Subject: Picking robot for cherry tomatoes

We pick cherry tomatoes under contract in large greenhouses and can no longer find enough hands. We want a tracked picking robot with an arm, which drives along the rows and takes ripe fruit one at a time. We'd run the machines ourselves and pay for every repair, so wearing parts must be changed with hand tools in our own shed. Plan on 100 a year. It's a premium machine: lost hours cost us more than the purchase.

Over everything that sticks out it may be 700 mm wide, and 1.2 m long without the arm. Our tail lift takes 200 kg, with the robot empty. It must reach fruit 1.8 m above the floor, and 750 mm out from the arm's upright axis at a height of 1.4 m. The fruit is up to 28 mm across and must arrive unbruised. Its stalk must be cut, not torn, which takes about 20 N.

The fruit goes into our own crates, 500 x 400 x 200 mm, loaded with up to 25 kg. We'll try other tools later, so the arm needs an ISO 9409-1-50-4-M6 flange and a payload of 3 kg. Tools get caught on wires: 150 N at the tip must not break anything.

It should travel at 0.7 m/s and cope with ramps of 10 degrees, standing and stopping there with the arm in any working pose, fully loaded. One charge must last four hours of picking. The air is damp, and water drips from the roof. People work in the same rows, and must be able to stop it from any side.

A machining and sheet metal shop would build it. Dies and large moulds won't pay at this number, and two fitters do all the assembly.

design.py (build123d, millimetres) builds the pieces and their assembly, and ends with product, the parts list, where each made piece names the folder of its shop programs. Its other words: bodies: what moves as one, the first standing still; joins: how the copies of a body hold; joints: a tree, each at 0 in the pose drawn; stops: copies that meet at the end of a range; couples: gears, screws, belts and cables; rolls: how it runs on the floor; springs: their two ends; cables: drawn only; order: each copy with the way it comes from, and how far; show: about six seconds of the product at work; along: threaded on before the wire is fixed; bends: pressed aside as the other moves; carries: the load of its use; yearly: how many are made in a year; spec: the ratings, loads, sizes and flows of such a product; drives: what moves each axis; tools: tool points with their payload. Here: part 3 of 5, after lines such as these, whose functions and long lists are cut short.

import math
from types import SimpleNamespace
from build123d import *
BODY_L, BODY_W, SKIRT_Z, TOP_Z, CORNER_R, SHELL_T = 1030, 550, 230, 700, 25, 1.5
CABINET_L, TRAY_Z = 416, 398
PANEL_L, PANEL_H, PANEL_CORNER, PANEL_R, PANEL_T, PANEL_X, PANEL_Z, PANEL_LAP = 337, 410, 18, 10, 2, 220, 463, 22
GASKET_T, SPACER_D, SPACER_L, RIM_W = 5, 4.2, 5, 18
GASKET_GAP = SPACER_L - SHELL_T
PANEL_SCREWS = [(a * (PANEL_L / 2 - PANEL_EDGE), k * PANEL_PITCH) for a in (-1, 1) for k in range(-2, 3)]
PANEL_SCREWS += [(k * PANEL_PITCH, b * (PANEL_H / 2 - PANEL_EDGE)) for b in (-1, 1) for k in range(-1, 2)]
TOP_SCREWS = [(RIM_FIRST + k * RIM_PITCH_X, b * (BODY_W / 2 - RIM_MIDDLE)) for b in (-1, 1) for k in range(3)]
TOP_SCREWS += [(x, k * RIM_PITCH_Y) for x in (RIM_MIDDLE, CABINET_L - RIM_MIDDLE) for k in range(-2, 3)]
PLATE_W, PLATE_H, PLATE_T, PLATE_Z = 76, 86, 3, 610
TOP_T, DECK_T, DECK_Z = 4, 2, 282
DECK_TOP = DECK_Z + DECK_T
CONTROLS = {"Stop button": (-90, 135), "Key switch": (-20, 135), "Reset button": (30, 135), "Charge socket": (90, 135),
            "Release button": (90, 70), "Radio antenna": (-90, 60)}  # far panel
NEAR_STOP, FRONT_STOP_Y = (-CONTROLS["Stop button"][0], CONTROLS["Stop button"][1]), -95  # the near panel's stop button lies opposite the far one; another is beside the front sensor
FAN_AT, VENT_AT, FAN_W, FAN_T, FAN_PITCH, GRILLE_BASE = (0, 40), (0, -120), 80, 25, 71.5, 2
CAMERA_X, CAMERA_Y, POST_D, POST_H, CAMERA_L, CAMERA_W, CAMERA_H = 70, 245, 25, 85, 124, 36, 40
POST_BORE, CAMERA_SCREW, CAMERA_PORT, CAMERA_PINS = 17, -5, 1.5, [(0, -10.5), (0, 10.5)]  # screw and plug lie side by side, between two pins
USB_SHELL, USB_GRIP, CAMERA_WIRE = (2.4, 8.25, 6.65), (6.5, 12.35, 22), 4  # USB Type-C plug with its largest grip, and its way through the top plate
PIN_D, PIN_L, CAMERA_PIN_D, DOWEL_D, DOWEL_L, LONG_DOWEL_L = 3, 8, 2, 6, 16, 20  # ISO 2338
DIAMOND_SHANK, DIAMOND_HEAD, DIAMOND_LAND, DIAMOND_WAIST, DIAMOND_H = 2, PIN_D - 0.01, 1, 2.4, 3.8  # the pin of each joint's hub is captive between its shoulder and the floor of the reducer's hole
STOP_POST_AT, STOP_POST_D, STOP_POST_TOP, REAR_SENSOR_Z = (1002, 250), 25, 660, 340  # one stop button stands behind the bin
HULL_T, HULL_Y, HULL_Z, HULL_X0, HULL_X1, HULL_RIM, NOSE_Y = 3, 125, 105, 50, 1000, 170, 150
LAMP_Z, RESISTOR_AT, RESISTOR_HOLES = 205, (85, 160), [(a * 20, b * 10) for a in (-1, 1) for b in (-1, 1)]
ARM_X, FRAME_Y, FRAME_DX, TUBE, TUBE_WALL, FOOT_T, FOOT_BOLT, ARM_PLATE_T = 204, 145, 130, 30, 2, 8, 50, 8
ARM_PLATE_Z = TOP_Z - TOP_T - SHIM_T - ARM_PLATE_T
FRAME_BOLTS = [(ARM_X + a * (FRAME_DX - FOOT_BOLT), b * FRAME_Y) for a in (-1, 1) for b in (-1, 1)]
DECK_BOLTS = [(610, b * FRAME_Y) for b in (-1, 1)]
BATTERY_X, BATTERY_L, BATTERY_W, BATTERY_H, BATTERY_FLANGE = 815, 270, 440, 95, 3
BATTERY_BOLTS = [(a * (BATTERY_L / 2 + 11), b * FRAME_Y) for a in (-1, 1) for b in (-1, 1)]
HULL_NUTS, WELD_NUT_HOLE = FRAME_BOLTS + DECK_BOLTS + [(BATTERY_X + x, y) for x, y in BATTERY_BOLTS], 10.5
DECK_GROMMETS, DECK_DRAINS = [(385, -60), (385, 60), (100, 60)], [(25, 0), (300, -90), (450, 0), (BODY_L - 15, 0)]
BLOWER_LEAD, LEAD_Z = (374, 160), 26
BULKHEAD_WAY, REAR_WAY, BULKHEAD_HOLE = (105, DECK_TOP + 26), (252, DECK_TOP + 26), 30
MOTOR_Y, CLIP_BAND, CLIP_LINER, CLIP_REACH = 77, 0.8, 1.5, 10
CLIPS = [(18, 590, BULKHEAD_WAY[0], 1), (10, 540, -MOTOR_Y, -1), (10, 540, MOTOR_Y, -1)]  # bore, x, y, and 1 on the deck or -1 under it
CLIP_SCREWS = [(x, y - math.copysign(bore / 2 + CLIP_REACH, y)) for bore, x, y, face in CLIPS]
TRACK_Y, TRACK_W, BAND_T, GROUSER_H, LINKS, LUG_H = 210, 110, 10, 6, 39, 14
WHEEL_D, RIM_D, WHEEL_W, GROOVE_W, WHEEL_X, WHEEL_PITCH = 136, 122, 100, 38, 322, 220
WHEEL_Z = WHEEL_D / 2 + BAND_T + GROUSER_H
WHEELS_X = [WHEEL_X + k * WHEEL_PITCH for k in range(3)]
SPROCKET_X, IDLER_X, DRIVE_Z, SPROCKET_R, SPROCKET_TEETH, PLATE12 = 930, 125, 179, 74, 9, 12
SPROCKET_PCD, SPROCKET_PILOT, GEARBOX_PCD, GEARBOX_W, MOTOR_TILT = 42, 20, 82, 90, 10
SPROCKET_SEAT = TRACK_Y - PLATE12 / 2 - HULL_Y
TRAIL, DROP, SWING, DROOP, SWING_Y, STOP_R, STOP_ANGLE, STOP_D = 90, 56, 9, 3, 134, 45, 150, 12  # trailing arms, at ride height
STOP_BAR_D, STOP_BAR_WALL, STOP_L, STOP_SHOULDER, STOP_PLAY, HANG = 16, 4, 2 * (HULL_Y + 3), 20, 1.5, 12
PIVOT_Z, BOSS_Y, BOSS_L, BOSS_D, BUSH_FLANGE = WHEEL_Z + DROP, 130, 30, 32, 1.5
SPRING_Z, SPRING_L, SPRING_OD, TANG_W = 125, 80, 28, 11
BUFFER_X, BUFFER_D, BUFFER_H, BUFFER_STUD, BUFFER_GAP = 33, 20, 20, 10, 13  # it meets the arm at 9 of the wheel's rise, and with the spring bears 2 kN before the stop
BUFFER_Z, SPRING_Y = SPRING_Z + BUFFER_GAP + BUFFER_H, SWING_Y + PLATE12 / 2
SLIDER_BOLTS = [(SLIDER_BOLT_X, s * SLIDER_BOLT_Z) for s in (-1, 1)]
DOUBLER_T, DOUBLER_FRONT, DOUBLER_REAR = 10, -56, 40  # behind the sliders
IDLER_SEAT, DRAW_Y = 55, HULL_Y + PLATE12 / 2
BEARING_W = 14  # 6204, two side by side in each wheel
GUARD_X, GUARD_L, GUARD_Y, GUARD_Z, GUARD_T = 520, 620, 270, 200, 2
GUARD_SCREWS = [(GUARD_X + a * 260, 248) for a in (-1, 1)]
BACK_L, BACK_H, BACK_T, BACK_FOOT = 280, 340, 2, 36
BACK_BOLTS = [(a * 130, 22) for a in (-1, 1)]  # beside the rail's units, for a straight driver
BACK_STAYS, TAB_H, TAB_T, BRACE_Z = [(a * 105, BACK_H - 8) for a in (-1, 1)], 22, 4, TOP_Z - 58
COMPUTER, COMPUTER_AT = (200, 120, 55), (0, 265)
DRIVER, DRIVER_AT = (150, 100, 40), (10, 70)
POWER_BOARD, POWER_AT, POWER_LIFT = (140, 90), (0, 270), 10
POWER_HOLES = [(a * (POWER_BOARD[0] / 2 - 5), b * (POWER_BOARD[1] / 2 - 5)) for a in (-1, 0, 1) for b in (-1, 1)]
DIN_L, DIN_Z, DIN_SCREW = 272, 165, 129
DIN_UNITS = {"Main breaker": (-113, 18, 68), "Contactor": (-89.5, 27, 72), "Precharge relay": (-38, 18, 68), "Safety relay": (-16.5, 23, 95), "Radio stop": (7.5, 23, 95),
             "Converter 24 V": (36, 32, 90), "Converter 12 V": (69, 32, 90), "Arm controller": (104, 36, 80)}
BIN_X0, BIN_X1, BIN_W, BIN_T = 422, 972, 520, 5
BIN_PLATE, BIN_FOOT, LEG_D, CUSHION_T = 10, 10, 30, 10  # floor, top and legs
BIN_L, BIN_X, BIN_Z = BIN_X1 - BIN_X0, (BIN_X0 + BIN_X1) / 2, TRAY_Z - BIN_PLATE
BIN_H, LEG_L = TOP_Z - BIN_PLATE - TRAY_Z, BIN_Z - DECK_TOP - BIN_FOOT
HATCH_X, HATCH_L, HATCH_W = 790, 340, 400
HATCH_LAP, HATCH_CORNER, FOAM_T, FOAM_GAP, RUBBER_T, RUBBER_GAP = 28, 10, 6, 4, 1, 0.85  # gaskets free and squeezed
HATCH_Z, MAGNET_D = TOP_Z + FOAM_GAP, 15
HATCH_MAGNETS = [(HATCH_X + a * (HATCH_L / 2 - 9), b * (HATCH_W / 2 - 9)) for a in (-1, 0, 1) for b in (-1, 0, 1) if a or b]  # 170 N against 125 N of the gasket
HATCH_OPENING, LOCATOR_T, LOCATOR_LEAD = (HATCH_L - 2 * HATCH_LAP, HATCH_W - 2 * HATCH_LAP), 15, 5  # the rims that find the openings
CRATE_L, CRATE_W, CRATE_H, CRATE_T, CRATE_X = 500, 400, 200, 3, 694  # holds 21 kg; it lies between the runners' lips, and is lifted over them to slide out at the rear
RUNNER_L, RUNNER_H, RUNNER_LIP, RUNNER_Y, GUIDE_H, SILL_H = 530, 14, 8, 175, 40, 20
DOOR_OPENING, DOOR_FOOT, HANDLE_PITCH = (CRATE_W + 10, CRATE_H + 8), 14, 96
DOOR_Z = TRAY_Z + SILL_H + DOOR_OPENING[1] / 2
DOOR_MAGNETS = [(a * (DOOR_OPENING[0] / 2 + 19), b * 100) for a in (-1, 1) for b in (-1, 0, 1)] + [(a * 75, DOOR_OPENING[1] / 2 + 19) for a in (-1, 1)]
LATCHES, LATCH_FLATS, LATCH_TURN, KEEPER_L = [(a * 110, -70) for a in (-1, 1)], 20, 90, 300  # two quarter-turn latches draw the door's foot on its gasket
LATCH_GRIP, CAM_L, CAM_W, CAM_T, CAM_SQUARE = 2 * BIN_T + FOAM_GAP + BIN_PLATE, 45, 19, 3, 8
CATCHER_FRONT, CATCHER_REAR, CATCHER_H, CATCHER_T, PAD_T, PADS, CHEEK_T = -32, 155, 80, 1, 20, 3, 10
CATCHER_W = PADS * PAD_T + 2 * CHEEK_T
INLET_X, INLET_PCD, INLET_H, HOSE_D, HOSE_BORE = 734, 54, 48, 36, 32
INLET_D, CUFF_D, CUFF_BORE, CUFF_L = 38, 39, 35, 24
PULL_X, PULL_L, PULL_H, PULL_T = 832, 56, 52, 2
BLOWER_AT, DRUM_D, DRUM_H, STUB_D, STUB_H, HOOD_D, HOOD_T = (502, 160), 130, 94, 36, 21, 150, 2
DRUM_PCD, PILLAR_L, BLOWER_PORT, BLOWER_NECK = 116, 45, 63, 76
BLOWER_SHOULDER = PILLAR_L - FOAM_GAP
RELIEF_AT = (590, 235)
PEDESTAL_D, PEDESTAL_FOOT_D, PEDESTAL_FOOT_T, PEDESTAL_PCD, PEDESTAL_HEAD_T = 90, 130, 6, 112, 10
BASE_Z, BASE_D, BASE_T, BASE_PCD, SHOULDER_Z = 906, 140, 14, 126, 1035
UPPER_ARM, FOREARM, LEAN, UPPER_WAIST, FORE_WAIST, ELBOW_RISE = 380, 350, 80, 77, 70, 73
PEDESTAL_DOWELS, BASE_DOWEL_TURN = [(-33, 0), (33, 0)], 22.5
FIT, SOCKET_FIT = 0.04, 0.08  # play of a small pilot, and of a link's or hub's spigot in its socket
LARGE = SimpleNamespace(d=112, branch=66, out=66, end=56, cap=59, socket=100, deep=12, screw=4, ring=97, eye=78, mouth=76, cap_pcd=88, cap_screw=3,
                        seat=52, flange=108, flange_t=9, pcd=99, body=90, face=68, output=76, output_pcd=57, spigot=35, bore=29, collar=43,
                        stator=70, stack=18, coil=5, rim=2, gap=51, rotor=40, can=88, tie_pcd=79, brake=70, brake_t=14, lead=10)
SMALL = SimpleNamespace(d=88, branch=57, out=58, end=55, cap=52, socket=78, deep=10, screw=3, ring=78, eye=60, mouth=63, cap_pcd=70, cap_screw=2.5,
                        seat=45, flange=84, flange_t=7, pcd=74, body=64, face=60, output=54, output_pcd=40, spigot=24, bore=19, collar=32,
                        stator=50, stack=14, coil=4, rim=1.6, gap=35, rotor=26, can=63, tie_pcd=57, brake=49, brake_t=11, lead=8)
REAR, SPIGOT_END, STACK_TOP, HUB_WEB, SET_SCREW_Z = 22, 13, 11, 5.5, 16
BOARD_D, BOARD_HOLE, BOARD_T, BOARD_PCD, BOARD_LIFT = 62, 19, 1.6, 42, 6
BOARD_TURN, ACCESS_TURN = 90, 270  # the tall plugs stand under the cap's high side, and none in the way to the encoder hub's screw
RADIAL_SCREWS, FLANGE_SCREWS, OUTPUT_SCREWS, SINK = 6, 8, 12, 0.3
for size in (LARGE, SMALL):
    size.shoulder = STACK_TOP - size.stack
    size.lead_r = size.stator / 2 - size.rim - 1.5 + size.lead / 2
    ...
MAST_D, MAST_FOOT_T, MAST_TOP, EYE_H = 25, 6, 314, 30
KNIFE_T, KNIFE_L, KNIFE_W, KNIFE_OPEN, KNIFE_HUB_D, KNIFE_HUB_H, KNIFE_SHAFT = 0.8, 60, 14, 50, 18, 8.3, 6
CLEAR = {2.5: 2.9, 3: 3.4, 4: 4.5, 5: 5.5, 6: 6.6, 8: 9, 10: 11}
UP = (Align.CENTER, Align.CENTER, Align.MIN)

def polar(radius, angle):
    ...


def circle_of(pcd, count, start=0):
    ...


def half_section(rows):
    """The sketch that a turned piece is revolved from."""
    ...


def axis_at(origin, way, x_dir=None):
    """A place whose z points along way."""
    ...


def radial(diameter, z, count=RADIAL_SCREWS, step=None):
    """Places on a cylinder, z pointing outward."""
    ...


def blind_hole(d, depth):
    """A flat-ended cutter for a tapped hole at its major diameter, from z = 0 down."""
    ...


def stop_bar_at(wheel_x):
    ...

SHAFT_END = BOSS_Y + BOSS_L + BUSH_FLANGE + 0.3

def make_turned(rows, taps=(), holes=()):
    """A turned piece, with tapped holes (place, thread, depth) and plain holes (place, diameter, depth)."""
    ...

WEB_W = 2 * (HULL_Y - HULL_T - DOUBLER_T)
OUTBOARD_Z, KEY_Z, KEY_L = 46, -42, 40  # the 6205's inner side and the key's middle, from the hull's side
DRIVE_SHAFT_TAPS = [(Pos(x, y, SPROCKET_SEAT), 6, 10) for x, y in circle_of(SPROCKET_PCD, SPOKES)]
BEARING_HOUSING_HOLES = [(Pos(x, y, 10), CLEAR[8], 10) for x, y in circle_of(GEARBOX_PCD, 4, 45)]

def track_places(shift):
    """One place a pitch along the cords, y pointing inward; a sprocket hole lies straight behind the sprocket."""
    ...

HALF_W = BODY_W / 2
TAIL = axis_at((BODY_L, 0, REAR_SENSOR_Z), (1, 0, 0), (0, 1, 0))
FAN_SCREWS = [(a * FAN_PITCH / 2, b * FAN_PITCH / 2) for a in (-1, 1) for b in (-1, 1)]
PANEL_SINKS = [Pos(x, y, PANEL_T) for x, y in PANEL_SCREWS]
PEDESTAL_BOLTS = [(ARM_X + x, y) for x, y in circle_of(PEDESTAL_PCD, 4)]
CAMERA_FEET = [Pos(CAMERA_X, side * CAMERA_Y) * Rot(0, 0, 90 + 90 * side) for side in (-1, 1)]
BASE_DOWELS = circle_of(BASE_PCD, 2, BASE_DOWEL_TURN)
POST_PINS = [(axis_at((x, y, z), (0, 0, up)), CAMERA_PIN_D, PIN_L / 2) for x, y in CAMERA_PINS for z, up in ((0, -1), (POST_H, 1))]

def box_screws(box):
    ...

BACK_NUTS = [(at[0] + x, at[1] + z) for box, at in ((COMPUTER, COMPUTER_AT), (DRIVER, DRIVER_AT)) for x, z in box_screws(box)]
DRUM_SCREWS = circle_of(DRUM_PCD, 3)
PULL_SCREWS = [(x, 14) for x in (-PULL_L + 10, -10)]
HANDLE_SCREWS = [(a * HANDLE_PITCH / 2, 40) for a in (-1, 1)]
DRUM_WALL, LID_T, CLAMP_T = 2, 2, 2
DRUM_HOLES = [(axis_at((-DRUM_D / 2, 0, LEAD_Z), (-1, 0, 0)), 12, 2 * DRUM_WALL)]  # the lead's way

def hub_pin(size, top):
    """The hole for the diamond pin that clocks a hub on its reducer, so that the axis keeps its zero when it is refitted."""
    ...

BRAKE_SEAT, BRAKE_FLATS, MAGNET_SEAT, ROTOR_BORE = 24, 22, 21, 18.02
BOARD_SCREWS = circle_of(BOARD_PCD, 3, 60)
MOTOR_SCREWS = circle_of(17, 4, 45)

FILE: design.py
def make_case(box, fins):
    with BuildPart() as case:
        Box(*box, align=UP)
        Box(box[0] + 32, box[1], 2, align=UP)
        with Locations(box_screws(box)):
            Hole(CLEAR[4] / 2)
        with Locations((0, 0, box[2])), GridLocations(12, 0, fins, 1):
            Box(6, box[1], 16, mode=Mode.SUBTRACT)
    return case.part


DIN_SECTION = [(-17.5, 7.5), (-17.5, 6.5), (-13.5, 6.5), (-13.5, 0), (13.5, 0), (13.5, 6.5), (17.5, 6.5), (17.5, 7.5), (12.5, 7.5), (12.5, 1), (-12.5, 1), (-12.5, 7.5)]  # EN 60715 TH35


def make_din_rail():
    with BuildPart() as rail:
        with BuildSketch(Plane.YZ):
            Polygon(DIN_SECTION, align=None)
        extrude(amount=DIN_L / 2, both=True)
        with Locations((-DIN_SCREW, 0), (DIN_SCREW, 0)):
            Hole(CLEAR[4] / 2)
    return rail.part


def make_rail_unit(name):
    at, wide, high = DIN_UNITS[name]
    with BuildPart() as unit:
        with BuildSketch(Plane.YZ):
            Polygon((-45, 4), (-18, 4), (-17, 6.5), (-17.5, 6.5), (-17.5, 7.5), (17.5, 7.5), (17.5, 6.5), (17, 6.5), (18, 4), (45, 4),
                    (45, high - 18), (23, high - 18), (23, high), (-23, high), (-23, high - 18), (-45, high - 18), align=None)
        extrude(amount=wide / 2, both=True)
    return unit.part


def make_panel_device(head, behind):
    """A device for a 22 mm hole: head is its outline in front of the panel."""
    return make_turned([(0, -behind), (19, -behind), (19, -16), (22, -16), (22, 0), *head, (0, head[-1][1])])


def make_fan():
    with BuildPart() as fan:
        with BuildSketch():
            RectangleRounded(FAN_W, FAN_W, 4)
            Circle(FAN_W / 2 - 2, mode=Mode.SUBTRACT)
            Circle(16)
            with PolarLocations(FAN_W / 4 + 4, 7):
                Rectangle(FAN_W / 2 - 9, 2, rotation=15)
            with GridLocations(FAN_PITCH, FAN_PITCH, 2, 2):
                Circle(CLEAR[4] / 2, mode=Mode.SUBTRACT)
        extrude(amount=FAN_T)
    return fan.part


def make_filter_grille():  # its louvres shed the rain, and its mat lets the air through
    with BuildPart() as grille:
        with BuildSketch():
            RectangleRounded(FAN_W + 6, FAN_W + 6, 5)
        extrude(amount=12)
        Cylinder(FAN_W / 2 - 2, 4, align=UP, mode=Mode.SUBTRACT)
        with Locations((0, -2, 8)), GridLocations(0, 9, 1, 7):
            Box(58, 5, 14, rotation=(40, 0, 0), mode=Mode.SUBTRACT)
        with Locations([(x, y, 12) for x, y in FAN_SCREWS]):
            CounterBoreHole(CLEAR[4] / 2, 4.2, 12 - GRILLE_BASE)
    return grille.part


def make_crate():
    with BuildPart() as crate:
        Box(CRATE_L, CRATE_W, CRATE_H, align=UP)
        fillet(crate.edges().filter_by(Axis.Z), 12)
        offset(amount=-CRATE_T, openings=crate.faces().sort_by(Axis.Z)[-1])
        with BuildSketch(Plane.XZ), Locations((0, 90)), GridLocations(40, 0, 11, 1):  # vents
            Rectangle(8, 120)
        extrude(amount=CRATE_W, both=True, mode=Mode.SUBTRACT)
        with BuildSketch(Plane.YZ), Locations((0, CRATE_H - 28)):  # hand holes
            SlotOverall(100, 28)
        extrude(amount=CRATE_L, both=True, mode=Mode.SUBTRACT)
    return crate.part

def make_cushion():  # lies loose in the crate, and is washed with it
    with BuildPart() as cushion:
        with BuildSketch():
            RectangleRounded(CRATE_L - 2 * CRATE_T - 2, CRATE_W - 2 * CRATE_T - 2, 10)
        extrude(amount=CUSHION_T)
    return cushion.part


HANDLE_TAPS = [(axis_at((x, y, 0), (0, 0, -1)), 4, 10) for x, y in HANDLE_SCREWS]


def make_door_handle():
    with BuildPart() as handle:
        with Locations(HANDLE_SCREWS):
            Cylinder(4.5, 30, align=UP)
        with Locations((0, HANDLE_SCREWS[0][1], 30)):
            Cylinder(5, HANDLE_PITCH + 24, rotation=(0, 90, 0))
        add([at * blind_hole(m, depth) for at, m, depth in HANDLE_TAPS], mode=Mode.SUBTRACT)
    return handle.part


def make_pin(d, length):
    return make_turned([(0, 0), (d, 0, d / 12), (d, length, d / 12), (0, length)])


def make_diamond_pin():
    """The shank stands on z = 0. The head below it bears on two lands at +y and -y, and is relieved along x."""
    shank, end, lead = DIAMOND_SHANK + 0.02, PIN_L / 2, 0.4
    flank = [(DIAMOND_WAIST / 2, 0), (DIAMOND_LAND / 2, math.sqrt(DIAMOND_HEAD ** 2 - DIAMOND_LAND ** 2) / 2), (DIAMOND_LAND / 2, PIN_D)]
    with BuildPart() as pin:
        revolve(half_section([(0, -DIAMOND_H), (DIAMOND_HEAD, -DIAMOND_H, lead), (DIAMOND_HEAD, 0), (shank, 0), (shank, end, lead), (0, end)]), Axis.Z)
        with BuildSketch():
            Polygon(*flank[::-1], *[(x, -y) for x, y in flank[1:]], (PIN_D, -PIN_D), (PIN_D, PIN_D), align=None)
            mirror(about=Plane.YZ)
        extrude(amount=DIAMOND_H, dir=(0, 0, -1), mode=Mode.SUBTRACT)
    return pin.part


FAN_GUARD_T = 1.6


def make_fan_guard():
    with BuildPart() as guard:
        with BuildSketch():
            for r in range(38, 5, -8):
                Circle(r)
                Circle(r - FAN_GUARD_T, mode=Mode.SUBTRACT)
            with PolarLocations(FAN_PITCH / math.sqrt(2), 4, 45):
                Rectangle(45, FAN_GUARD_T, align=(Align.MAX, Align.CENTER))
                Circle(4)
                Circle(CLEAR[4] / 2, mode=Mode.SUBTRACT)
        extrude(amount=FAN_GUARD_T)
    return guard.part


RESISTOR_TAPS = [(axis_at((x, y, 0), (0, 0, -1)), 5, 9) for x, y in RESISTOR_HOLES]


def make_brake_resistor():
    with BuildPart() as resistor:
        Box(60, 50, 14, align=UP)
        add([at * blind_hole(m, depth) for at, m, depth in RESISTOR_TAPS], mode=Mode.SUBTRACT)
    return resistor.part


CAMERA_TAPS = [(axis_at((CAMERA_SCREW, 0, 0), (0, 0, -1)), 6, 14)]
CAMERA_HOLES = [(axis_at((x, y, 0), (0, 0, -1)), CAMERA_PIN_D, 5) for x, y in CAMERA_PINS]


def make_usb_plug():
    with BuildPart() as plug:
        for (thick, wide, length), up in ((USB_SHELL, 1), (USB_GRIP, -1)):
            with BuildSketch():
                SlotOverall(wide, thick, rotation=90)
            extrude(amount=up * length)
    return plug.part


def make_camera():
    with BuildPart() as camera:
        Box(CAMERA_L, CAMERA_W, CAMERA_H, align=UP)
        fillet(camera.edges().filter_by(Axis.Y), 4)
        with BuildSketch(Plane.XZ.offset(CAMERA_W / 2)):  # lenses and projector
            with Locations([(x, CAMERA_H / 2) for x in (-47, -16, 16, 47)]):
                Circle(6)
        extrude(amount=-1, mode=Mode.SUBTRACT)
        add([at * blind_hole(m, depth) for at, m, depth in CAMERA_TAPS + CAMERA_HOLES], mode=Mode.SUBTRACT)
        add(Pos(CAMERA_PORT, 0) * make_usb_plug(), mode=Mode.SUBTRACT)
    return camera.part


def make_blower():
    return make_turned([(40, 0), (106, 0, 3), (106, BLOWER_SHOULDER, 5), (BLOWER_NECK, BLOWER_SHOULDER), (BLOWER_NECK, 72, 3), (0, 72), (0, 20), (40, 20)])


def make_filter():  # its felt lets the air through
    basket = BLOWER_PORT - 1
    return make_turned([(0, -40), (basket, -40, 2), (basket, 0), (BLOWER_NECK, 0), (BLOWER_NECK, FOAM_GAP - 0.5), (basket - 6, FOAM_GAP - 0.5), (basket - 6, -37), (0, -37)])


def make_tool_camera():
    return make_turned([(0, -12), (MAST_D - 4.1, -12, 0.5), (MAST_D - 4.1, 0), (MAST_D, 0), (MAST_D, EYE_H, 1), (16, EYE_H), (14, EYE_H - 2), (0, EYE_H - 2)])


KNIFE_MOTOR_L, KNIFE_GEAR_L = 90, 40
KNIFE_MOTOR_TAPS = [(Pos(x, y), 2.5, 4) for x, y in MOTOR_SCREWS]


def make_knife_motor():
    return make_turned([(0, -KNIFE_MOTOR_L), (21.9, -KNIFE_MOTOR_L, 1), (21.9, -KNIFE_GEAR_L), (22, -KNIFE_GEAR_L), (22, 0), (12, 0), (12, 2),
                        (KNIFE_SHAFT + 0.2, 2), (KNIFE_SHAFT + 0.2, -6), (0, -6)], KNIFE_MOTOR_TAPS)


def make_knife_motor_shaft():
    with BuildPart() as shaft:
        with Locations((0, 0, -5.9)):
            Cylinder(KNIFE_SHAFT / 2 - 0.01, 18.4, align=UP)
        with Locations((0, KNIFE_SHAFT / 2 + 0.5, 4)):  # a flat, 0.5 deep
            Box(KNIFE_SHAFT, 2, 9, align=UP, mode=Mode.SUBTRACT)
    return shaft.part


def reducer_taps(size):
    return [(axis_at((x, y, REAR), (0, 0, -1)), size.screw, 3 * size.screw) for x, y in circle_of(size.tie_pcd, 4, 45)]


def output_taps(size):
    return [(Pos(x, y, size.face), size.screw, 2 * size.screw) for x, y in circle_of(size.output_pcd, OUTPUT_SCREWS, 15)]


def make_reducer(size):  # the short pattern, with a flange that stays inside the barrel
    bore, top, rollers = size.spigot + 0.6, size.seat + size.flange_t, size.seat + 2
    rows = [(bore, REAR - 2), (size.stator, REAR - 2, 0.3), (size.stator, REAR), (size.body - 0.02, REAR, 0.8), (size.body - 0.02, size.seat), (size.flange, size.seat), (size.flange, top, 0.3),
            (size.body, top), (size.body, size.out - 1, 0.5), (size.output + 0.6, size.out - 1), (size.output + 0.6, rollers), (bore, rollers)]
    return make_turned(rows, reducer_taps(size), [(Pos(x, y, top), CLEAR[size.screw], size.flange_t) for x, y in circle_of(size.pcd, FLANGE_SCREWS, 22.5)])


def make_reducer_output(size):
    low = size.seat + 2.3
    return make_turned([(size.spigot + 0.6, low), (size.output, low), (size.output, size.face, 0.5), (size.spigot + 0.6, size.face)], output_taps(size), [hub_pin(size, 0)])


def make_wave_generator(size):
    with BuildPart() as shaft:
        revolve(half_section([(size.bore, SPIGOT_END), (size.spigot, SPIGOT_END, 0.5), (size.spigot, size.face - 1), (size.bore, size.face - 1)]), Axis.Z)
        with Locations(radial(size.spigot, SET_SCREW_Z, 2, 90)):  # flats for the set screws
            Box(6, 12, 1, mode=Mode.SUBTRACT)
    return shaft.part


def make_stator(size):
    coil_out, coil_in, low, high = size.stator - 2 * size.rim, size.gap + 2.6, size.shoulder, STACK_TOP
    with BuildPart() as stator:
        revolve(half_section([(size.gap, low), (coil_in, low), (coil_in, low - size.coil, 1), (coil_out, low - size.coil, 1), (coil_out, low), (size.stator, low),
                              (size.stator, high), (coil_out, high), (coil_out, high + size.coil, 1), (coil_in, high + size.coil, 1), (coil_in, high), (size.gap, high)]), Axis.Z)
        with Locations((0, 0, (low + high) / 2)), PolarLocations(size.gap / 2, 18):  # slot mouths
            Box(2.4, 1.2, size.stack, mode=Mode.SUBTRACT)
    return stator.part


def make_rotor(size):
    return make_turned([(size.rotor, size.shoulder - 2), (size.gap - 1.2, size.shoulder - 2, 0.3), (size.gap - 1.2, SPIGOT_END, 0.3), (size.rotor, SPIGOT_END)])


BRAKE_FLANGE = 3


def brake_taps(size):
    return [(Rot(0, 0, BOARD_TURN) * axis_at((x, y, size.brake_end), (0, 0, -1)), 2.5, 4.5) for x, y in BOARD_SCREWS]


def make_brake(size):
    top, disc = size.can_end, size.brake - 6
    rows = [(30, size.brake_end), (size.brake, size.brake_end, 0.5), (size.brake, top - BRAKE_FLANGE), (size.can, top - BRAKE_FLANGE), (size.can, top), (30, top), (30, top - 2), (disc, top - 2), (disc, top - 5), (30, top - 5)]
    with BuildPart() as brake:
        add(make_turned(rows, brake_taps(size), [(Pos(x, y, top), CLEAR[size.screw], BRAKE_FLANGE) for x, y in circle_of(size.tie_pcd, 4, 45)]))
        with BuildSketch(Plane.XY.offset(top)), PolarLocations(size.brake / 2 + size.lead + 0.1, 1, BOARD_TURN):  # the notch for the motor's wires
            SlotCenterToCenter(size.lead, size.lead)
        extrude(amount=-BRAKE_FLANGE, mode=Mode.SUBTRACT)
    return brake.part


def make_brake_disc(size):
    with BuildPart() as disc:
        with BuildSketch(Plane.XY.offset(size.can_end - 4.8)):
            Circle(size.brake / 2 - 3.5)
            with BuildSketch(mode=Mode.SUBTRACT):
                Circle(BRAKE_SEAT / 2)
                Rectangle(BRAKE_SEAT, BRAKE_FLATS + FIT, mode=Mode.INTERSECT)
        extrude(amount=2.6)
    return disc.part


# ======== Where the copies lie, what holds them, and the order in which they go in
# Every screw in metal that has no lock nut or spring washer goes in with medium threadlocker. Screws in or through acrylic and printed pieces,
# which it would crack, have a dry nylon patch instead. What stands on the top plate is bedded in silicone sealant.
PLACES, BODIES, JOINS, ORDER = {}, {"chassis": []}, [], []
JOINTS, COUPLES, DRIVES, STOPS, SPRINGS, BENDS, ROLLERS = [], [], [], [], [], [], []
ABOVE, BELOW = (0, 0, 1), (0, 0, -1)


def point(at, p=(0, 0, 0)):
    return [round(v, 3) for v in (at * Pos(*p)).position]


def way(at, direction=ABOVE):
    return [round(v, 6) for v in (at * Pos(*direction)).position - at.position]


def place(name, at, body="chassis"):
    PLACES.setdefault(name, []).append(at)
    copy = f"{name}-{len(PLACES[name])}"
    BODIES.setdefault(body, []).append(copy)
    return copy


def fit(steps, name, at, body="chassis", come=ABOVE, travel=None, **joins):
    """Puts one copy in, from the side come in its own axes; joins: weld=copy, glue=[copies] and so on."""
    copy = place(name, at, body)
    length = name.rpartition("x")[2] if "screw" in name else ""
    steps.append({"put": [copy], "from": way(at, come), "travel": travel or (int(length) + 2 if length.isdigit() else 40)})
    for kind, others in joins.items():
        JOINS.extend([copy, other, kind] for other in ([others] if isinstance(others, str) else others))
    return copy


def fit_all(steps, name, places, body="chassis", come=ABOVE, travel=None, **joins):
    """Puts in copies that don't touch each other; those that come the same way share a step."""
    own = []
    copies = [fit(own, name, at, body, come, travel, **joins) for at in places]
    for direction in dict.fromkeys(tuple(step["from"]) for step in own):
        steps.append({"put": [step["put"][0] for step in own if tuple(step["from"]) == direction], "from": list(direction), "travel": own[0]["travel"]})
    return copies


def fit_unit(steps, parts, at, come=ABOVE):
    """Puts in the parts (name, body) of one bought unit together."""
    copies = [place(name, at, body) for name, body in parts]
    steps.append({"put": copies, "from": way(at, come), "travel": 70})
    return copies


def fit_bearing(steps, number, at, inner_body, outer_body, come=ABOVE):
    return fit_unit(steps, [(f"Bearing {number} inner ring", inner_body), (f"Bearing {number} outer ring", outer_body)], at, come)


def fit_group(steps, name, own, direction, travel=150, **words):
    steps += [{"group": name, "steps": own}, {"put": ["@" + name], "from": list(direction), "travel": travel, **words}]


def hinge(name, on, moves, at, **words):
    JOINTS.append({"name": name, "type": "hinge", "on": on, "moves": moves, "at": point(at), "axis": way(at), **words})


def outward(side, x, y, z, x_dir=(1, 0, 0)):
    """A place on one side of the chassis, z pointing outward."""
    return axis_at((x, side * y, z), (0, side, 0), x_dir)


def upright(side, x, y, z, thick=PLATE12):
    """A place for a plate that stands lengthwise with its inner face at y, the same way round on both sides."""
    return outward(-1, x, -side * y - (side > 0) * thick, z)


def under(x, y, z):
    return axis_at((x, y, z), BELOW, (1, 0, 0))


SIDES = {-1: "left", 1: "right"}
NOSE = axis_at((HULL_X0, 0, 0), (-1, 0, 0), (0, -1, 0))
FRONT = axis_at((0, 0, PLATE_Z), (-1, 0, 0), (0, -1, 0))
MOTOR_WAY = (-polar(1, MOTOR_TILT)[0], 0, polar(1, MOTOR_TILT)[1])
PANELS = {side: outward(side, PANEL_X, HALF_W, PANEL_Z, (-side, 0, 0)) for side in SIDES}
BACK_NEAR, BACK_FAR = outward(-1, ARM_X, 0, DECK_TOP), outward(1, ARM_X, BACK_T, DECK_TOP, (-1, 0, 0))


def fit_device(steps, name, at, panel):
    copy = fit(steps, name, at)
    fit(steps, "Panel nut", at * Pos(0, 0, -panel - 4), come=BELOW)
    return copy


def fit_wheel(name, steps, wheel, side, x, z, carrier):
    """Gives a wheel that is begun in steps its bearings, and puts it on its axle."""
    at = outward(side, x, TRACK_Y, z)
    for level in (-BEARING_W, 0):
        inner, outer = fit_bearing(steps, 6204, at * Pos(0, 0, level), carrier, name)
        JOINS.append([outer, wheel, "press"])
    fit(steps, "Circlip 47", at * Pos(0, 0, BEARING_W), name, snap=wheel)
    fit_group(ORDER, name, steps, (0, side, 0))
    fit(ORDER, "Large washer M8", at * Pos(0, 0, BEARING_W), carrier)
    fit(ORDER, "Cap screw M8x16", at * Pos(0, 0, BEARING_W + 2), carrier)
    fit(ORDER, "Hub cap", at * Pos(0, 0, BEARING_W + 2), name, snap=wheel)
    hinge(name, carrier, name, outward(-1, x, -side * TRACK_Y, z))


def fit_road_wheel(name, side, x, carrier):
    at, steps = outward(side, x, TRACK_Y, WHEEL_Z), []
    wheel = fit(steps, "Road wheel", at, name)
    tyres = [fit(steps, "Tyre", at * Pos(0, 0, s * (WHEEL_W + GROOVE_W) / 4), name, (0, 0, s), glue=wheel) for s in (-1, 1)]
    fit_wheel(name, steps, wheel, side, x, WHEEL_Z, carrier)
    return tyres[1]


def fit_idler(name, side):
    hole = min((at.position for at in track_places(0)), key=lambda p: p.X)
    at, steps = outward(side, IDLER_X, TRACK_Y, DRIVE_Z, (hole.X - IDLER_X, 0, hole.Y - DRIVE_Z)), []  # a tooth points at a hole of the track
    hub = fit(steps, "Idler hub", at, name)
    disc = fit(steps, "Idler wheel", at * Pos(0, 0, -PLATE12 / 2), name, glue=hub)
    fit(steps, "Circlip 55", at * Pos(0, 0, PLATE12 / 2), name, snap=hub)
    fit_wheel(name, steps, hub, side, IDLER_X, DRIVE_Z, "chassis")
    return disc


def lay_out_chassis():
    steps = []
    hull = fit(steps, "Hull", Location())
    fit_all(steps, "Weld nut M8", [under(x, y, DECK_Z - HULL_T) for x, y in HULL_NUTS], weld=hull)
    fit(steps, "Nose plate", NOSE, weld=hull)
    fit(steps, "Tail plate", axis_at((HULL_X1, 0, 0), (1, 0, 0), (0, 1, 0)), weld=hull)
    fit_all(steps, "Cross shaft", [outward(-1, x - TRAIL, 0, PIVOT_Z) for x in WHEELS_X], travel=330, weld=hull)
    fit_all(steps, "Stop bar", [outward(1, x, -STOP_L / 2, z) for x, z in map(stop_bar_at, WHEELS_X)], travel=STOP_L, weld=hull)
    for side in SIDES:
        fit_all(steps, "Spring bracket", [upright(side, x, SWING_Y, SPRING_Z + SPRING_L) for x in WHEELS_X], come=(0, -1, 0), weld=hull)
        fit_all(steps, "Buffer lug", [Pos(x + BUFFER_X, side * SPRING_Y, BUFFER_Z) * Rot(0, 0, 90 - 90 * side) for x in WHEELS_X], come=(0, 1, 0), weld=hull)
    doublers = fit_all(steps, "Idler doubler", [upright(side, IDLER_X, WEB_W / 2, DRIVE_Z, DOUBLER_T) for side in SIDES], come=(0, 1, 0), travel=150, weld=hull)
    fit(steps, "Idler web", Pos(IDLER_X, 0, DRIVE_Z - HULL_T / 2), travel=110, weld=doublers)
    fit_group(ORDER, "hull weldment", steps, ABOVE)
    fit(ORDER, "Brake resistor", NOSE * Pos(*RESISTOR_AT) * Rot(0, 180, 0), come=(0, 1, 0))
    fit_all(ORDER, "Cap screw M5x10", [NOSE * Pos(*RESISTOR_AT) * Pos(x, y, HULL_T) for x, y in RESISTOR_HOLES])
    fit_device(ORDER, "Ground sensor", NOSE * Pos(0, LAMP_Z, HULL_T), HULL_T)
    for side, hand in SIDES.items():
        drive, seat, spin = f"{hand} sprocket", outward(side, SPROCKET_X, HULL_Y, DRIVE_Z, MOTOR_WAY), outward(side, SPROCKET_X, HULL_Y, DRIVE_Z)
        motor = [place("Track gear motor", seat * Pos(0, 0, -HULL_T)), place("Track gear motor output", spin * Pos(0, 0, -HULL_T), drive)]
        ORDER.append({"put": motor, "from": list(ABOVE), "travel": 180})
        steps = []
        housing = fit(steps, "Bearing housing", seat)
        inner, outer = fit_bearing(steps, 6205, seat * Pos(0, 0, OUTBOARD_Z), drive, "chassis", BELOW)
        fit(steps, "Circlip 52", seat * Pos(0, 0, OUTBOARD_Z - 2), come=BELOW, snap=housing)
        shaft = fit(steps, "Drive shaft", spin, drive, travel=140, press=inner)
        fit(steps, "Circlip 25", spin * Pos(0, 0, OUTBOARD_Z - 1.2), drive, BELOW, snap=shaft)
        fit(steps, "Key", spin * axis_at((8.5, 0, KEY_Z), (1, 0, 0), (0, 0, 1)), drive, press=shaft)
        fit_group(ORDER, f"{hand} drive shaft", steps, (0, side, 0), 120)
        fit_all(ORDER, "Cap screw M8x25", [seat * at for at, d, depth in BEARING_HOUSING_HOLES])
        hinge(drive, "chassis", drive, outward(-1, SPROCKET_X, -side * TRACK_Y, DRIVE_Z))
        DRIVES.append({"joint": drive, "by": motor, "rated": 40, "peak": 80, "speed": 600, "brake": True})  # each brake holds 21 N m: the full robot on 10 degrees asks 13
        steps = []
        slider = fit(steps, "Idler slider", upright(side, IDLER_X, HULL_Y, DRIVE_Z))
        fit(steps, "Idler axle", outward(side, IDLER_X, HULL_Y, DRIVE_Z), weld=slider)
        fit_group(ORDER, f"{hand} idler slider", steps, (0, side, 0))
        bolts = [outward(side, IDLER_X + x, HULL_Y, DRIVE_Z + z) for x, z in SLIDER_BOLTS]
        fit_all(ORDER, "Washer M10", [at * Pos(0, 0, PLATE12) for at in bolts])
        fit_all(ORDER, "Cap screw M10x30", [at * Pos(0, 0, PLATE12 + 2) for at in bolts])
        draw = axis_at((HULL_X0 - HULL_T, side * DRAW_Y, DRIVE_Z), (-1, 0, 0))
        fit(ORDER, "Spring washer M6", draw, travel=10)
        fit(ORDER, "Black cap screw M6x35", draw * Pos(0, 0, 1.6))  # draws the slider forward against the track's pull before its bolts clamp it
        tyres = {}
        for k, x in enumerate(WHEELS_X):
            swing, name, pivot, steps = f"{hand} swing arm {k + 1}", f"{hand} wheel {k + 1}", outward(side, x - TRAIL, BOSS_Y, PIVOT_Z), []
            arm = fit(steps, "Swing arm", upright(side, x - TRAIL, SWING_Y, PIVOT_Z), swing)
            boss = fit(steps, "Pivot boss", pivot, swing, weld=arm)
            fit(steps, "Wheel axle", outward(side, x, SWING_Y, WHEEL_Z), swing, weld=arm)
            fit_all(steps, "Pivot bush", [pivot, pivot * Pos(0, 0, BOSS_L) * Rot(180, 0, 0)], swing, BELOW, press=boss)
            BENDS.append([fit(ORDER, "Bump buffer", under(x + BUFFER_X, side * SPRING_Y, BUFFER_Z)), arm])
            foot, axis = Pos(x, side * SPRING_Y, SPRING_Z), outward(-1, x - TRAIL, -side * SWING_Y, PIVOT_Z)
            spring = fit(ORDER, "Light suspension spring" if k else "Suspension spring", foot, come=BELOW)
            # The arm goes on hanging, and is swung up against its spring, with 330 N at most, until the stop screw enters its slot.
            fit_group(ORDER, swing, steps, (0, side, 0), turn={"at": point(axis), "axis": way(axis), "angle": -HANG})
            fit(ORDER, "Large washer M8", pivot * Pos(0, 0, SHAFT_END - BOSS_Y))
            fit(ORDER, "Cap screw M8x16", pivot * Pos(0, 0, SHAFT_END - BOSS_Y + 2))
            stop_x, stop_z = stop_bar_at(x)
            screw = fit(ORDER, "Stop screw", outward(side, stop_x, STOP_L / 2, stop_z))
            SPRINGS.append({"copy": spring, "from": [swing, point(foot)], "to": ["chassis", point(foot, (0, 0, SPRING_L))]})
            hinge(swing, "chassis", swing, axis, range=[-DROOP, SWING])
            STOPS.extend({"joint": swing, "at": end, "between": [arm, screw]} for end in (-DROOP, SWING))
            tyres[name] = fit_road_wheel(name, side, x, swing)
            ROLLERS.append([name, tyres[name]])
        tyres[f"{hand} idler"] = fit_idler(f"{hand} idler", side)
        sprocket = fit(ORDER, "Sprocket", spin * Pos(0, 0, SPROCKET_SEAT), drive)
        fit_all(ORDER, "Black cap screw M6x20", [spin * at * Pos(0, 0, PLATE12) for at, m, depth in DRIVE_SHAFT_TAPS], drive)
        track = place("Track", outward(-1, 0, -side * TRACK_Y, 0))
        ORDER.append({"put": [track], "in_place": "wound"})  # an open band: the sprocket winds it in under the skirt while the idler is slack, and its pin closes it
        COUPLES.extend({"follows": name, "drive": drive, "between": [tyre, sprocket], "belt": track} for name, tyre in tyres.items())


def lay_out_body():
    steps = []
    deck = fit(steps, "Deck", Pos(0, 0, DECK_Z))
    fit_all(steps, "Clinch nut M5", [under(ARM_X + x, y, DECK_Z) for x, y in BACK_BOLTS], press=deck)
    shell = fit(steps, "Cabinet shell", Location(), come=(-1, 0, 0), travel=CABINET_L, weld=deck)
    fit_all(steps, "Gasket spacer", [at * Pos(x, y, -SHELL_T) for at in PANELS.values() for x, y in PANEL_SCREWS], come=BELOW, press=shell)
    at = axis_at((CABINET_L - SHELL_T, 0, 0), (1, 0, 0), (0, 1, 0))
    bulkhead = fit(steps, "Bulkhead", at, weld=[deck, shell])
    wall = fit(steps, "Tray wall", Location(), come=(1, 0, 0), travel=BODY_L - CABINET_L, weld=[deck, shell])
    ledge = fit(steps, "Tray ledge", Pos(0, 0, TRAY_Z - SHELL_T), weld=wall)
    fit(steps, "Stop post", Pos(*STOP_POST_AT, DECK_TOP), travel=130, weld=[deck, ledge])
    own, level = [], TOP_Z - TOP_T - SPACER_L
    rim = fit(own, "Top rim", Pos(0, 0, level), weld=[shell, bulkhead])
    fit_all(own, "Gasket spacer", [Pos(x, y, level) for x, y in TOP_SCREWS], come=BELOW, press=rim)
    fit_group(steps, "top rim", own, ABOVE)
    fit(steps, "Stop button", Pos(*STOP_POST_AT, STOP_POST_TOP), travel=45)
    fit_device(steps, "Obstacle sensor", TAIL, SHELL_T)
    for side in SIDES:
        own = []
        guard = fit(own, "Right track guard" if side > 0 else "Track guard", Pos(GUARD_X, 0, 0) * Rot(0, 0, 90 + 90 * side))
        fit_all(own, "Clinch nut M5", [under(x, side * y, DECK_Z - GUARD_T) for x, y in GUARD_SCREWS], press=guard)
        fit_group(steps, f"{SIDES[side]} guard", own, BELOW)
        fit_all(steps, "Button screw M5x8", [Pos(x, side * y, DECK_TOP) for x, y in GUARD_SCREWS])
    fit_all(steps, "Grommet 40", [Pos(x, y, DECK_Z) for x, y in DECK_GROMMETS], snap=deck)
    fit_all(steps, "Grommet 30", [at * Pos(*spot) for spot in (BULKHEAD_WAY, REAR_WAY)], snap=bulkhead)
    for (bore, x, y, face), screw in zip(CLIPS, CLIP_SCREWS):
        fit(steps, f"Cable clip {bore}", axis_at((x, y, DECK_TOP if face > 0 else DECK_Z), (0, 0, face), (0, -y, 0)))
        fit(steps, "Button screw M5x12", Pos(*screw, DECK_TOP + 2 * CLIP_BAND * (face > 0)))
        fit(steps, "Lock nut M5", under(*screw, DECK_Z - 2 * CLIP_BAND * (face < 0)))
    fit_group(ORDER, "body", steps, ABOVE)
    fit_all(ORDER, "Button screw M8x12", [Pos(x, y, DECK_TOP) for x, y in DECK_BOLTS])
    fit(ORDER, "Battery", Pos(BATTERY_X, 0, DECK_TOP), travel=140)
    fit_all(ORDER, "Cap screw M8x16", [Pos(BATTERY_X + x, y, DECK_TOP + BATTERY_FLANGE) for x, y in BATTERY_BOLTS], travel=140)

    steps = []
    plate = fit(steps, "Electrics plate", Pos(ARM_X, 0, DECK_TOP))
    fit_all(steps, "Clinch nut M4", [BACK_FAR * Pos(-x, z) for x, z in BACK_NUTS] + [BACK_NEAR * Pos(a * DIN_SCREW, DIN_Z) for a in (-1, 1)], press=plate)
    fit_all(steps, "Clinch nut M5", [BACK_NEAR * Pos(x, z) for x, z in BACK_STAYS], press=plate)
    fit_all(steps, "Clinch standoff", [BACK_FAR * Pos(*POWER_AT, -BACK_T) * Pos(x, z) for x, z in POWER_HOLES], come=BELOW, press=plate)
    for name, box, at in (("Computer", COMPUTER, COMPUTER_AT), ("Track driver", DRIVER, DRIVER_AT)):
        fit(steps, name, BACK_NEAR * Pos(*at))
        fit_all(steps, "Cap screw M4x8", [BACK_NEAR * Pos(*at) * Pos(x, z, 2) for x, z in box_screws(box)])
    fit(steps, "Power board", BACK_FAR * Pos(*POWER_AT, POWER_LIFT))
    fit_all(steps, "Cap screw M3x10", [BACK_FAR * Pos(*POWER_AT, POWER_LIFT + BOARD_T) * Pos(x, z) for x, z in POWER_HOLES])
    rail = fit(steps, "DIN rail", BACK_FAR * Pos(0, DIN_Z))
    for name, (x, wide, high) in DIN_UNITS.items():
        for k in range(2 if name == "Contactor" else 1):
            fit(steps, name, BACK_FAR * Pos(x + k * (wide + 1), DIN_Z), snap=rail)
    fit_all(steps, "Cap screw M4x8", [BACK_FAR * Pos(a * DIN_SCREW, DIN_Z, 1) for a in (-1, 1)])
    fit_group(ORDER, "electrics", steps, ABOVE, 430)
    fit_all(ORDER, "Button screw M5x8", [Pos(ARM_X + x, y, DECK_TOP + BACK_T) for x, y in BACK_BOLTS], travel=430)

    steps, posts = [], {}
    plate = fit(steps, "Arm plate", Pos(0, 0, ARM_PLATE_Z))
    for a in (-1, 1):
        for b in (-1, 1):
            corner = Pos(ARM_X + a * FRAME_DX, b * FRAME_Y, DECK_TOP)
            posts[b] = fit(steps, "Frame post", corner * Pos(0, 0, FOOT_T), come=BELOW, weld=plate)
            fit(steps, "Frame foot", corner * Rot(0, 0, 90 + 90 * a), come=BELOW, weld=posts[b])
        brace = fit(steps, "Frame brace", outward(1, ARM_X + a * FRAME_DX, TUBE / 2 - FRAME_Y, BRACE_Z), come=(a, 0, 0), weld=list(posts.values()))
        fit(steps, "Frame tab", outward(1, ARM_X + a * BACK_STAYS[1][0], BACK_T, DECK_TOP + BACK_STAYS[1][1], (a, 0, 0)), weld=brace)
    fit_group(ORDER, "inner frame", steps, ABOVE, 430)
    fit_all(ORDER, "Cap screw M8x20", [Pos(x, y, DECK_TOP + FOOT_T) for x, y in FRAME_BOLTS], travel=430)
    fit_all(ORDER, "Button screw M5x10", [BACK_FAR * Pos(x, z, TAB_T) for x, z in BACK_STAYS], travel=BODY_W)
    fit(ORDER, "Sensor plate", FRONT, glue=shell)
    fit_device(ORDER, "Obstacle sensor", FRONT * Pos(0, 0, PLATE_T), PLATE_T + SHELL_T)
    fit_device(ORDER, "Stop button", FRONT * Pos(-FRONT_STOP_Y, 0), SHELL_T)

    fit_all(ORDER, "Long dowel", [Pos(ARM_X + x, y, ARM_PLATE_Z) for x, y in PEDESTAL_DOWELS], press=plate)
    fit(ORDER, "Pedestal shim", Pos(ARM_X, 0, ARM_PLATE_Z + ARM_PLATE_T))  # level with a straightedge laid across the rim's spacers
    fit(ORDER, "Top gasket", Pos(0, 0, TOP_Z - TOP_T - GASKET_GAP), glue=rim)
    steps = []
    roof = fit(steps, "Top plate", Pos(0, 0, TOP_Z - TOP_T))
    fit_device(steps, "Blower socket", Pos(*BLOWER_LEAD, TOP_Z), TOP_T)
    for hand, spot in zip(SIDES.values(), CAMERA_FEET):
        own, foot = [], Pos(0, 0, TOP_Z) * spot
        post = fit(own, "Camera post", foot)
        fit_all(own, "Camera pin", [foot * at * Pos(0, 0, -depth) for at, d, depth in POST_PINS], press=post)
        fit_group(steps, f"{hand} camera post", own, ABOVE)
        own = []
        camera = fit(own, "Depth camera", foot * Pos(0, 0, POST_H))
        fit(own, "USB plug", foot * Pos(CAMERA_PORT, 0, POST_H), come=BELOW, press=camera)
        fit_group(steps, f"{hand} camera", own, ABOVE)
        fit(steps, "Cap screw M6x100", foot * under(CAMERA_SCREW, 0, -TOP_T))
        fit(steps, "Wire bung", foot * Pos(CAMERA_WIRE, 0, -TOP_T), come=BELOW, glue=roof)
    fit_group(ORDER, "top plate", steps, ABOVE)
    fit_all(ORDER, "Black sunk screw M3x10", [Pos(x, y, TOP_Z) for x, y in TOP_SCREWS])
    steps, foot = [], Pos(ARM_X, 0, TOP_Z)
    tube = fit(steps, "Pedestal tube", foot * Pos(0, 0, PEDESTAL_FOOT_T))
    fit(steps, "Pedestal foot", foot, come=BELOW, weld=tube)
    head = fit(steps, "Pedestal head", Pos(ARM_X, 0, BASE_Z - PEDESTAL_HEAD_T), weld=tube)
    fit_all(steps, "Dowel", [Pos(ARM_X + x, y, BASE_Z - PEDESTAL_HEAD_T) for x, y in BASE_DOWELS], press=head)
    fit_group(ORDER, "pedestal", steps, ABOVE)
    fit_all(ORDER, "Black button screw M8x25", [Pos(x, y, TOP_Z + PEDESTAL_FOOT_T) for x, y in PEDESTAL_BOLTS], travel=BASE_Z - TOP_Z + 30)

    fit_all(ORDER, "Panel gasket", list(PANELS.values()), glue=shell)
    steps, at = [], PANELS[1] * Pos(0, 0, GASKET_GAP)
    fit(steps, "Control panel", at)
    for name, spot in CONTROLS.items():
        fit_device(steps, name, at * Pos(*spot, PANEL_T), PANEL_T)
    fit(steps, "Fan", at * Pos(*FAN_AT, -FAN_T), come=BELOW)
    fit(steps, "Fan guard", at * Pos(*FAN_AT, -FAN_T - FAN_GUARD_T), come=BELOW)
    for spot, screw, behind in ((FAN_AT, "Black button screw M4x40", FAN_T + FAN_GUARD_T), (VENT_AT, "Button screw M4x12", 0)):
        fit(steps, "Filter grille", at * Pos(*spot, PANEL_T))
        fit_all(steps, screw, [at * Pos(*spot) * Pos(x, y, PANEL_T + GRILLE_BASE) for x, y in FAN_SCREWS], travel=45)
        fit_all(steps, "Lock nut M4", [at * Pos(*spot) * under(x, y, -behind) for x, y in FAN_SCREWS])
    fit_group(ORDER, "control panel", steps, way(at))
    steps, at = [], PANELS[-1] * Pos(0, 0, GASKET_GAP)
    fit(steps, "Side panel", at)
    fit_device(steps, "Stop button", at * Pos(*NEAR_STOP, PANEL_T), PANEL_T)
    fit_group(ORDER, "side panel", steps, way(at))
    fit_all(ORDER, "Black sunk screw M3x6", [at * Pos(0, 0, GASKET_GAP) * spot for at in PANELS.values() for spot in PANEL_SINKS])


def fit_hose_end(steps, at, body, tail):
    """at lies on the tail's shoulder, z pointing to its tip."""
    cuff = fit(steps, "Hose cuff", at, body, press=tail)
    fit(steps, "Hose clamp", at * Pos(0, 0, 6), body, clamp=cuff)

def fit_latch(steps, name, at):
    """at lies on the door's outer face."""
    unit = fit_unit(steps, [("Latch housing", "door"), ("Latch spindle", name)], at)
    fit(steps, "Panel nut", at * Pos(0, 0, -BIN_T - 4), "door", BELOW)
    fit(steps, "Latch cam", at * Pos(0, 0, -LATCH_GRIP), name, BELOW)
    fit(steps, "Button screw M6x16", at * under(0, 0, -LATCH_GRIP - CAM_T), name)
    hinge(name, "door", name, at, range=[0, LATCH_TURN], holds_by=unit)
    STOPS.extend({"joint": name, "at": end, "between": unit} for end in (0, LATCH_TURN))


def lay_out_bin():
    steps, middle, legs = [], TRAY_Z + BIN_H / 2, [Pos(BIN_X + a * (BIN_L / 2 - 35), b * (BIN_W / 2 - 20), DECK_TOP) for a in (-1, 1) for b in (-1, 1)]
    floor = fit(steps, "Bin floor", Pos(BIN_X, 0, BIN_Z))
    feet = [fit(steps, "Bin foot", at, come=BELOW, glue=fit(steps, "Bin leg", at * Pos(0, 0, BIN_FOOT), come=BELOW, glue=floor)) for at in legs]
    sides = fit_all(steps, "Bin side", [outward(s, BIN_X, BIN_W / 2 - BIN_T, middle) for s in SIDES], glue=floor)
    ends = [fit(steps, name, axis_at((BIN_X + a * (BIN_L / 2 - BIN_T), 0, middle), (a, 0, 0), (0, a, 0)), glue=[floor, *sides]) for a, name in ((-1, "Bin end"), (1, "Bin rear"))]
    runners = fit_all(steps, "Crate runner", [upright(s, CRATE_X, RUNNER_Y, TRAY_Z, BIN_PLATE) for s in SIDES], come=(0, 1, 0), glue=floor)
    fit_all(steps, "Crate guide", [outward(s, CRATE_X, CRATE_W / 2 + 2, TRAY_Z + GUIDE_H / 2, (-s, 0, 0)) for s in SIDES], come=(0, 1, 0), glue=floor)
    doorway = axis_at((BIN_X1, 0, DOOR_Z), (1, 0, 0), (0, 1, 0))
    fit(steps, "Door gasket", doorway, glue=ends[1])
    fit(steps, "Door keeper", doorway * Pos(0, -(DOOR_OPENING[1] + SILL_H) / 2, -BIN_T - BIN_PLATE), come=(0, 1, 0), travel=BIN_H, glue=[floor, ends[1]])
    fit_all(steps, "Hatch magnet", [doorway * Pos(x, y) for x, y in DOOR_MAGNETS], glue=ends[1])
    own, at = [], Pos(*BLOWER_AT, TOP_Z)
    top = fit(own, "Bin top", Pos(0, 0, TOP_Z - BIN_PLATE), glue=sides + ends)
    fit_all(own, "Insert M4", [at * Pos(x, y) for x, y in DRUM_SCREWS], press=top)
    fit_device(own, "Relief valve", Pos(*RELIEF_AT, TOP_Z), BIN_PLATE)
    fit(own, "Blower gasket", at, glue=top)
    fit(own, "Hatch gasket", Pos(HATCH_X, 0, TOP_Z), glue=top)
    fit_all(own, "Hatch magnet", [Pos(x, y, TOP_Z) for x, y in HATCH_MAGNETS], glue=top)
    fit_group(steps, "bin top", own, ABOVE)
    fit_group(ORDER, "bin", steps, ABOVE)
    JOINS.extend([foot, "Deck-1", "rests"] for foot in feet)  # the tray's ledge keeps it from sliding
    steps = []
    crate = fit(steps, "Crate", Pos(CRATE_X, 0, TRAY_Z + RUNNER_H), rests=runners)
    fit(steps, "Fruit cushion", Pos(CRATE_X, 0, TRAY_Z + RUNNER_H + CRATE_T), travel=CRATE_H, rests=crate)
    ORDER.extend([{"group": "crate", "steps": steps}, {"put": ["@crate"], "path": [[0, 0, RUNNER_LIP + 1], [CRATE_L + 80, 0, 0]]}])
    steps, shut = [], doorway * Pos(0, 0, FOAM_GAP)
    door = fit(steps, "Door", shut, "door")
    fit(steps, "Door rim", shut * Pos(0, 0, -LOCATOR_T), "door", BELOW, glue=door)
    fit_all(steps, "Hatch magnet", [shut * under(x, y, 0) for x, y in DOOR_MAGNETS], "door", glue=door)
    fit(steps, "Door handle", shut * Pos(0, 0, BIN_T), "door")
    fit_all(steps, "Sealing washer M4", [shut * under(x, y, 0) for x, y in HANDLE_SCREWS], "door")
    fit_all(steps, "Button screw M4x14", [shut * under(x, y, -0.8) for x, y in HANDLE_SCREWS], "door")
    latches = {f"{hand} latch": shut * Pos(x, y, BIN_T) for hand, (x, y) in zip(SIDES.values(), LATCHES)}
    for name, spot in latches.items():
        fit_latch(steps, name, spot)
    fit_group(ORDER, "door", steps, (1, 0, 0))
    JOINTS.append({"name": "door", "type": "slide", "on": "chassis", "moves": "door", "at": point(shut), "axis": way(shut), "range": [0, 70], "comes_out": True,
                   "after": dict.fromkeys(latches, LATCH_TURN)})  # its magnets hold it while the latches are worked
    fit(ORDER, "Air filter", at, travel=60)
    fit(ORDER, "Blower", at * Pos(0, 0, FOAM_GAP))
    fit_all(ORDER, "Blower standoff", [at * Pos(x, y) for x, y in DRUM_SCREWS])
    fit(ORDER, "Blower clamp", at * Pos(0, 0, PILLAR_L))
    fit_all(ORDER, "Blower standoff", [at * Pos(x, y, PILLAR_L + CLAMP_T) for x, y in DRUM_SCREWS])
    drum = fit(ORDER, "Blower drum", at, travel=DRUM_H)
    fit(ORDER, "Drum grommet", at * DRUM_HOLES[0][0] * Pos(0, 0, -DRUM_WALL - 0.4), travel=10, snap=drum)
    steps = []
    lid = fit(steps, "Drum lid", at * Pos(0, 0, DRUM_H - LID_T))
    fit(steps, "Drum stub", at * Pos(0, 0, DRUM_H), come=BELOW, glue=lid)
    fit_group(ORDER, "drum lid", steps, ABOVE)
    fit_all(ORDER, "Blower standoff", [at * Pos(x, y, DRUM_H) for x, y in DRUM_SCREWS])
    fit(ORDER, "Drum hood", at * Pos(0, 0, DRUM_H + PILLAR_L))
    fit_all(ORDER, "Black button screw M4x8", [at * Pos(x, y, DRUM_H + PILLAR_L + HOOD_T) for x, y in DRUM_SCREWS])
    steps, face = [], HATCH_Z + BIN_T
    hatch = fit(steps, "Hatch", Pos(0, 0, HATCH_Z), "hatch")
    fit(steps, "Hatch rim", Pos(HATCH_X, 0, HATCH_Z - LOCATOR_T), "hatch", BELOW, glue=hatch)
    fit_all(steps, "Hatch magnet", [under(x, y, HATCH_Z) for x, y in HATCH_MAGNETS], "hatch", glue=hatch)
    fit(steps, "Inlet gasket", Pos(INLET_X, 0, face), "hatch")
    inlet = fit(steps, "Inlet", Pos(INLET_X, 0, face + RUBBER_GAP), "hatch")
    catcher = fit(steps, "Catcher", Pos(INLET_X, 0, HATCH_Z), "hatch", BELOW)
    fit_all(steps, "Button screw M4x12", [under(INLET_X + x, y, HATCH_Z - CATCHER_T) for x, y in circle_of(INLET_PCD, 4, 45)], "hatch", travel=CATCHER_H + 20)
    fit(steps, "Hatch pull", Pos(PULL_X, 0, face), "hatch")
    fit_all(steps, "Button screw M4x16", [Pos(PULL_X + x, y, face + PULL_T) for x, y in PULL_SCREWS], "hatch")
    fit_all(steps, "Sealing washer M4", [under(PULL_X + x, y, HATCH_Z - CATCHER_T) for x, y in PULL_SCREWS], "hatch")
    fit_all(steps, "Lock nut M4", [under(PULL_X + x, y, HATCH_Z - CATCHER_T - 0.8) for x, y in PULL_SCREWS], "hatch")
    backing = catcher
    for k in range(PADS):
        fit(steps, "Catcher pad", outward(-1, INLET_X, PAD_T * (PADS / 2 - 1 - k), HATCH_Z), "hatch", BELOW, CATCHER_W, glue=catcher)
        layer = axis_at((INLET_X + CATCHER_REAR - CATCHER_T - k * PAD_T, 0, HATCH_Z - CATCHER_H / 2), (-1, 0, 0), (0, 1, 0))
        backing = fit(steps, "Catcher buffer", layer, "hatch", (0, 1, 0), CATCHER_H, glue=backing)
    for side in SIDES:
        fit(steps, "Catcher cheek", upright(side, INLET_X, CATCHER_W / 2 - CHEEK_T, HATCH_Z, CHEEK_T), "hatch", (0, 0, -side), glue=[catcher, backing])
    fit_hose_end(steps, Pos(INLET_X, 0, face + RUBBER_GAP + INLET_H - CUFF_L), "hatch", inlet)
    fit_group(ORDER, "hatch", steps, ABOVE)
    JOINTS.append({"name": "hatch", "type": "slide", "on": "chassis", "moves": "hatch", "at": [HATCH_X, 0, HATCH_Z], "axis": list(ABOVE), "range": [0, CATCHER_H + 10],
                   "loose": True})  # its magnets hold it shut, and it is lifted off by its pull


ALONG = Vector(-math.sin(math.radians(LEAN)), 0, math.cos(math.radians(LEAN)))
SHOULDER = Vector(ARM_X, LARGE.branch + LARGE.out, SHOULDER_Z)
ELBOW = SHOULDER + ALONG * UPPER_ARM
WRIST = Vector(ELBOW.X, 0, ELBOW.Z + FOREARM)
WRIST_STEP = SMALL.branch + SMALL.out
J1 = axis_at((ARM_X, 0, SHOULDER_Z), BELOW, (0, 1, 0))
J2 = axis_at(SHOULDER, (0, -1, 0), ALONG)
J3 = axis_at(ELBOW, (0, -1, 0), -ALONG)
J4 = axis_at(WRIST, (0, 1, 0), BELOW)
J5 = axis_at(WRIST + Vector(0, WRIST_STEP, 0), (-1, 0, 0), (0, -1, 0))
J6 = axis_at(WRIST + Vector(-WRIST_STEP, WRIST_STEP, 0), ABOVE, (1, 0, 0))
BEND = axis_at((ELBOW.X, 0, ELBOW.Z), ABOVE, (0, 1, 0))
SOCKETS = {"J1": "Arm base-1", "J2": "Large joint housing-1", "J3": "Elbow-1", "J4": "Small joint housing-2", "J5": "Small joint housing-3", "J6": "Tool flange-1"}
# The motors set the speeds, and the gears the torques. Stretched with its payload, J2 carries 108 N m: 1.25 N m through 160 to 1 at 65 % gives 130, and its brake 208.
# The wrist's brakes slip when the tool snags with more than about 110 N, which spares the tool and the plant.
GEARS = {"Shoulder": (160, 130, 229, 90), "Large": (100, 67, 157, 144), "Small": (100, 24, 54, 180)}  # ratio, rated and peak N m, degrees a second
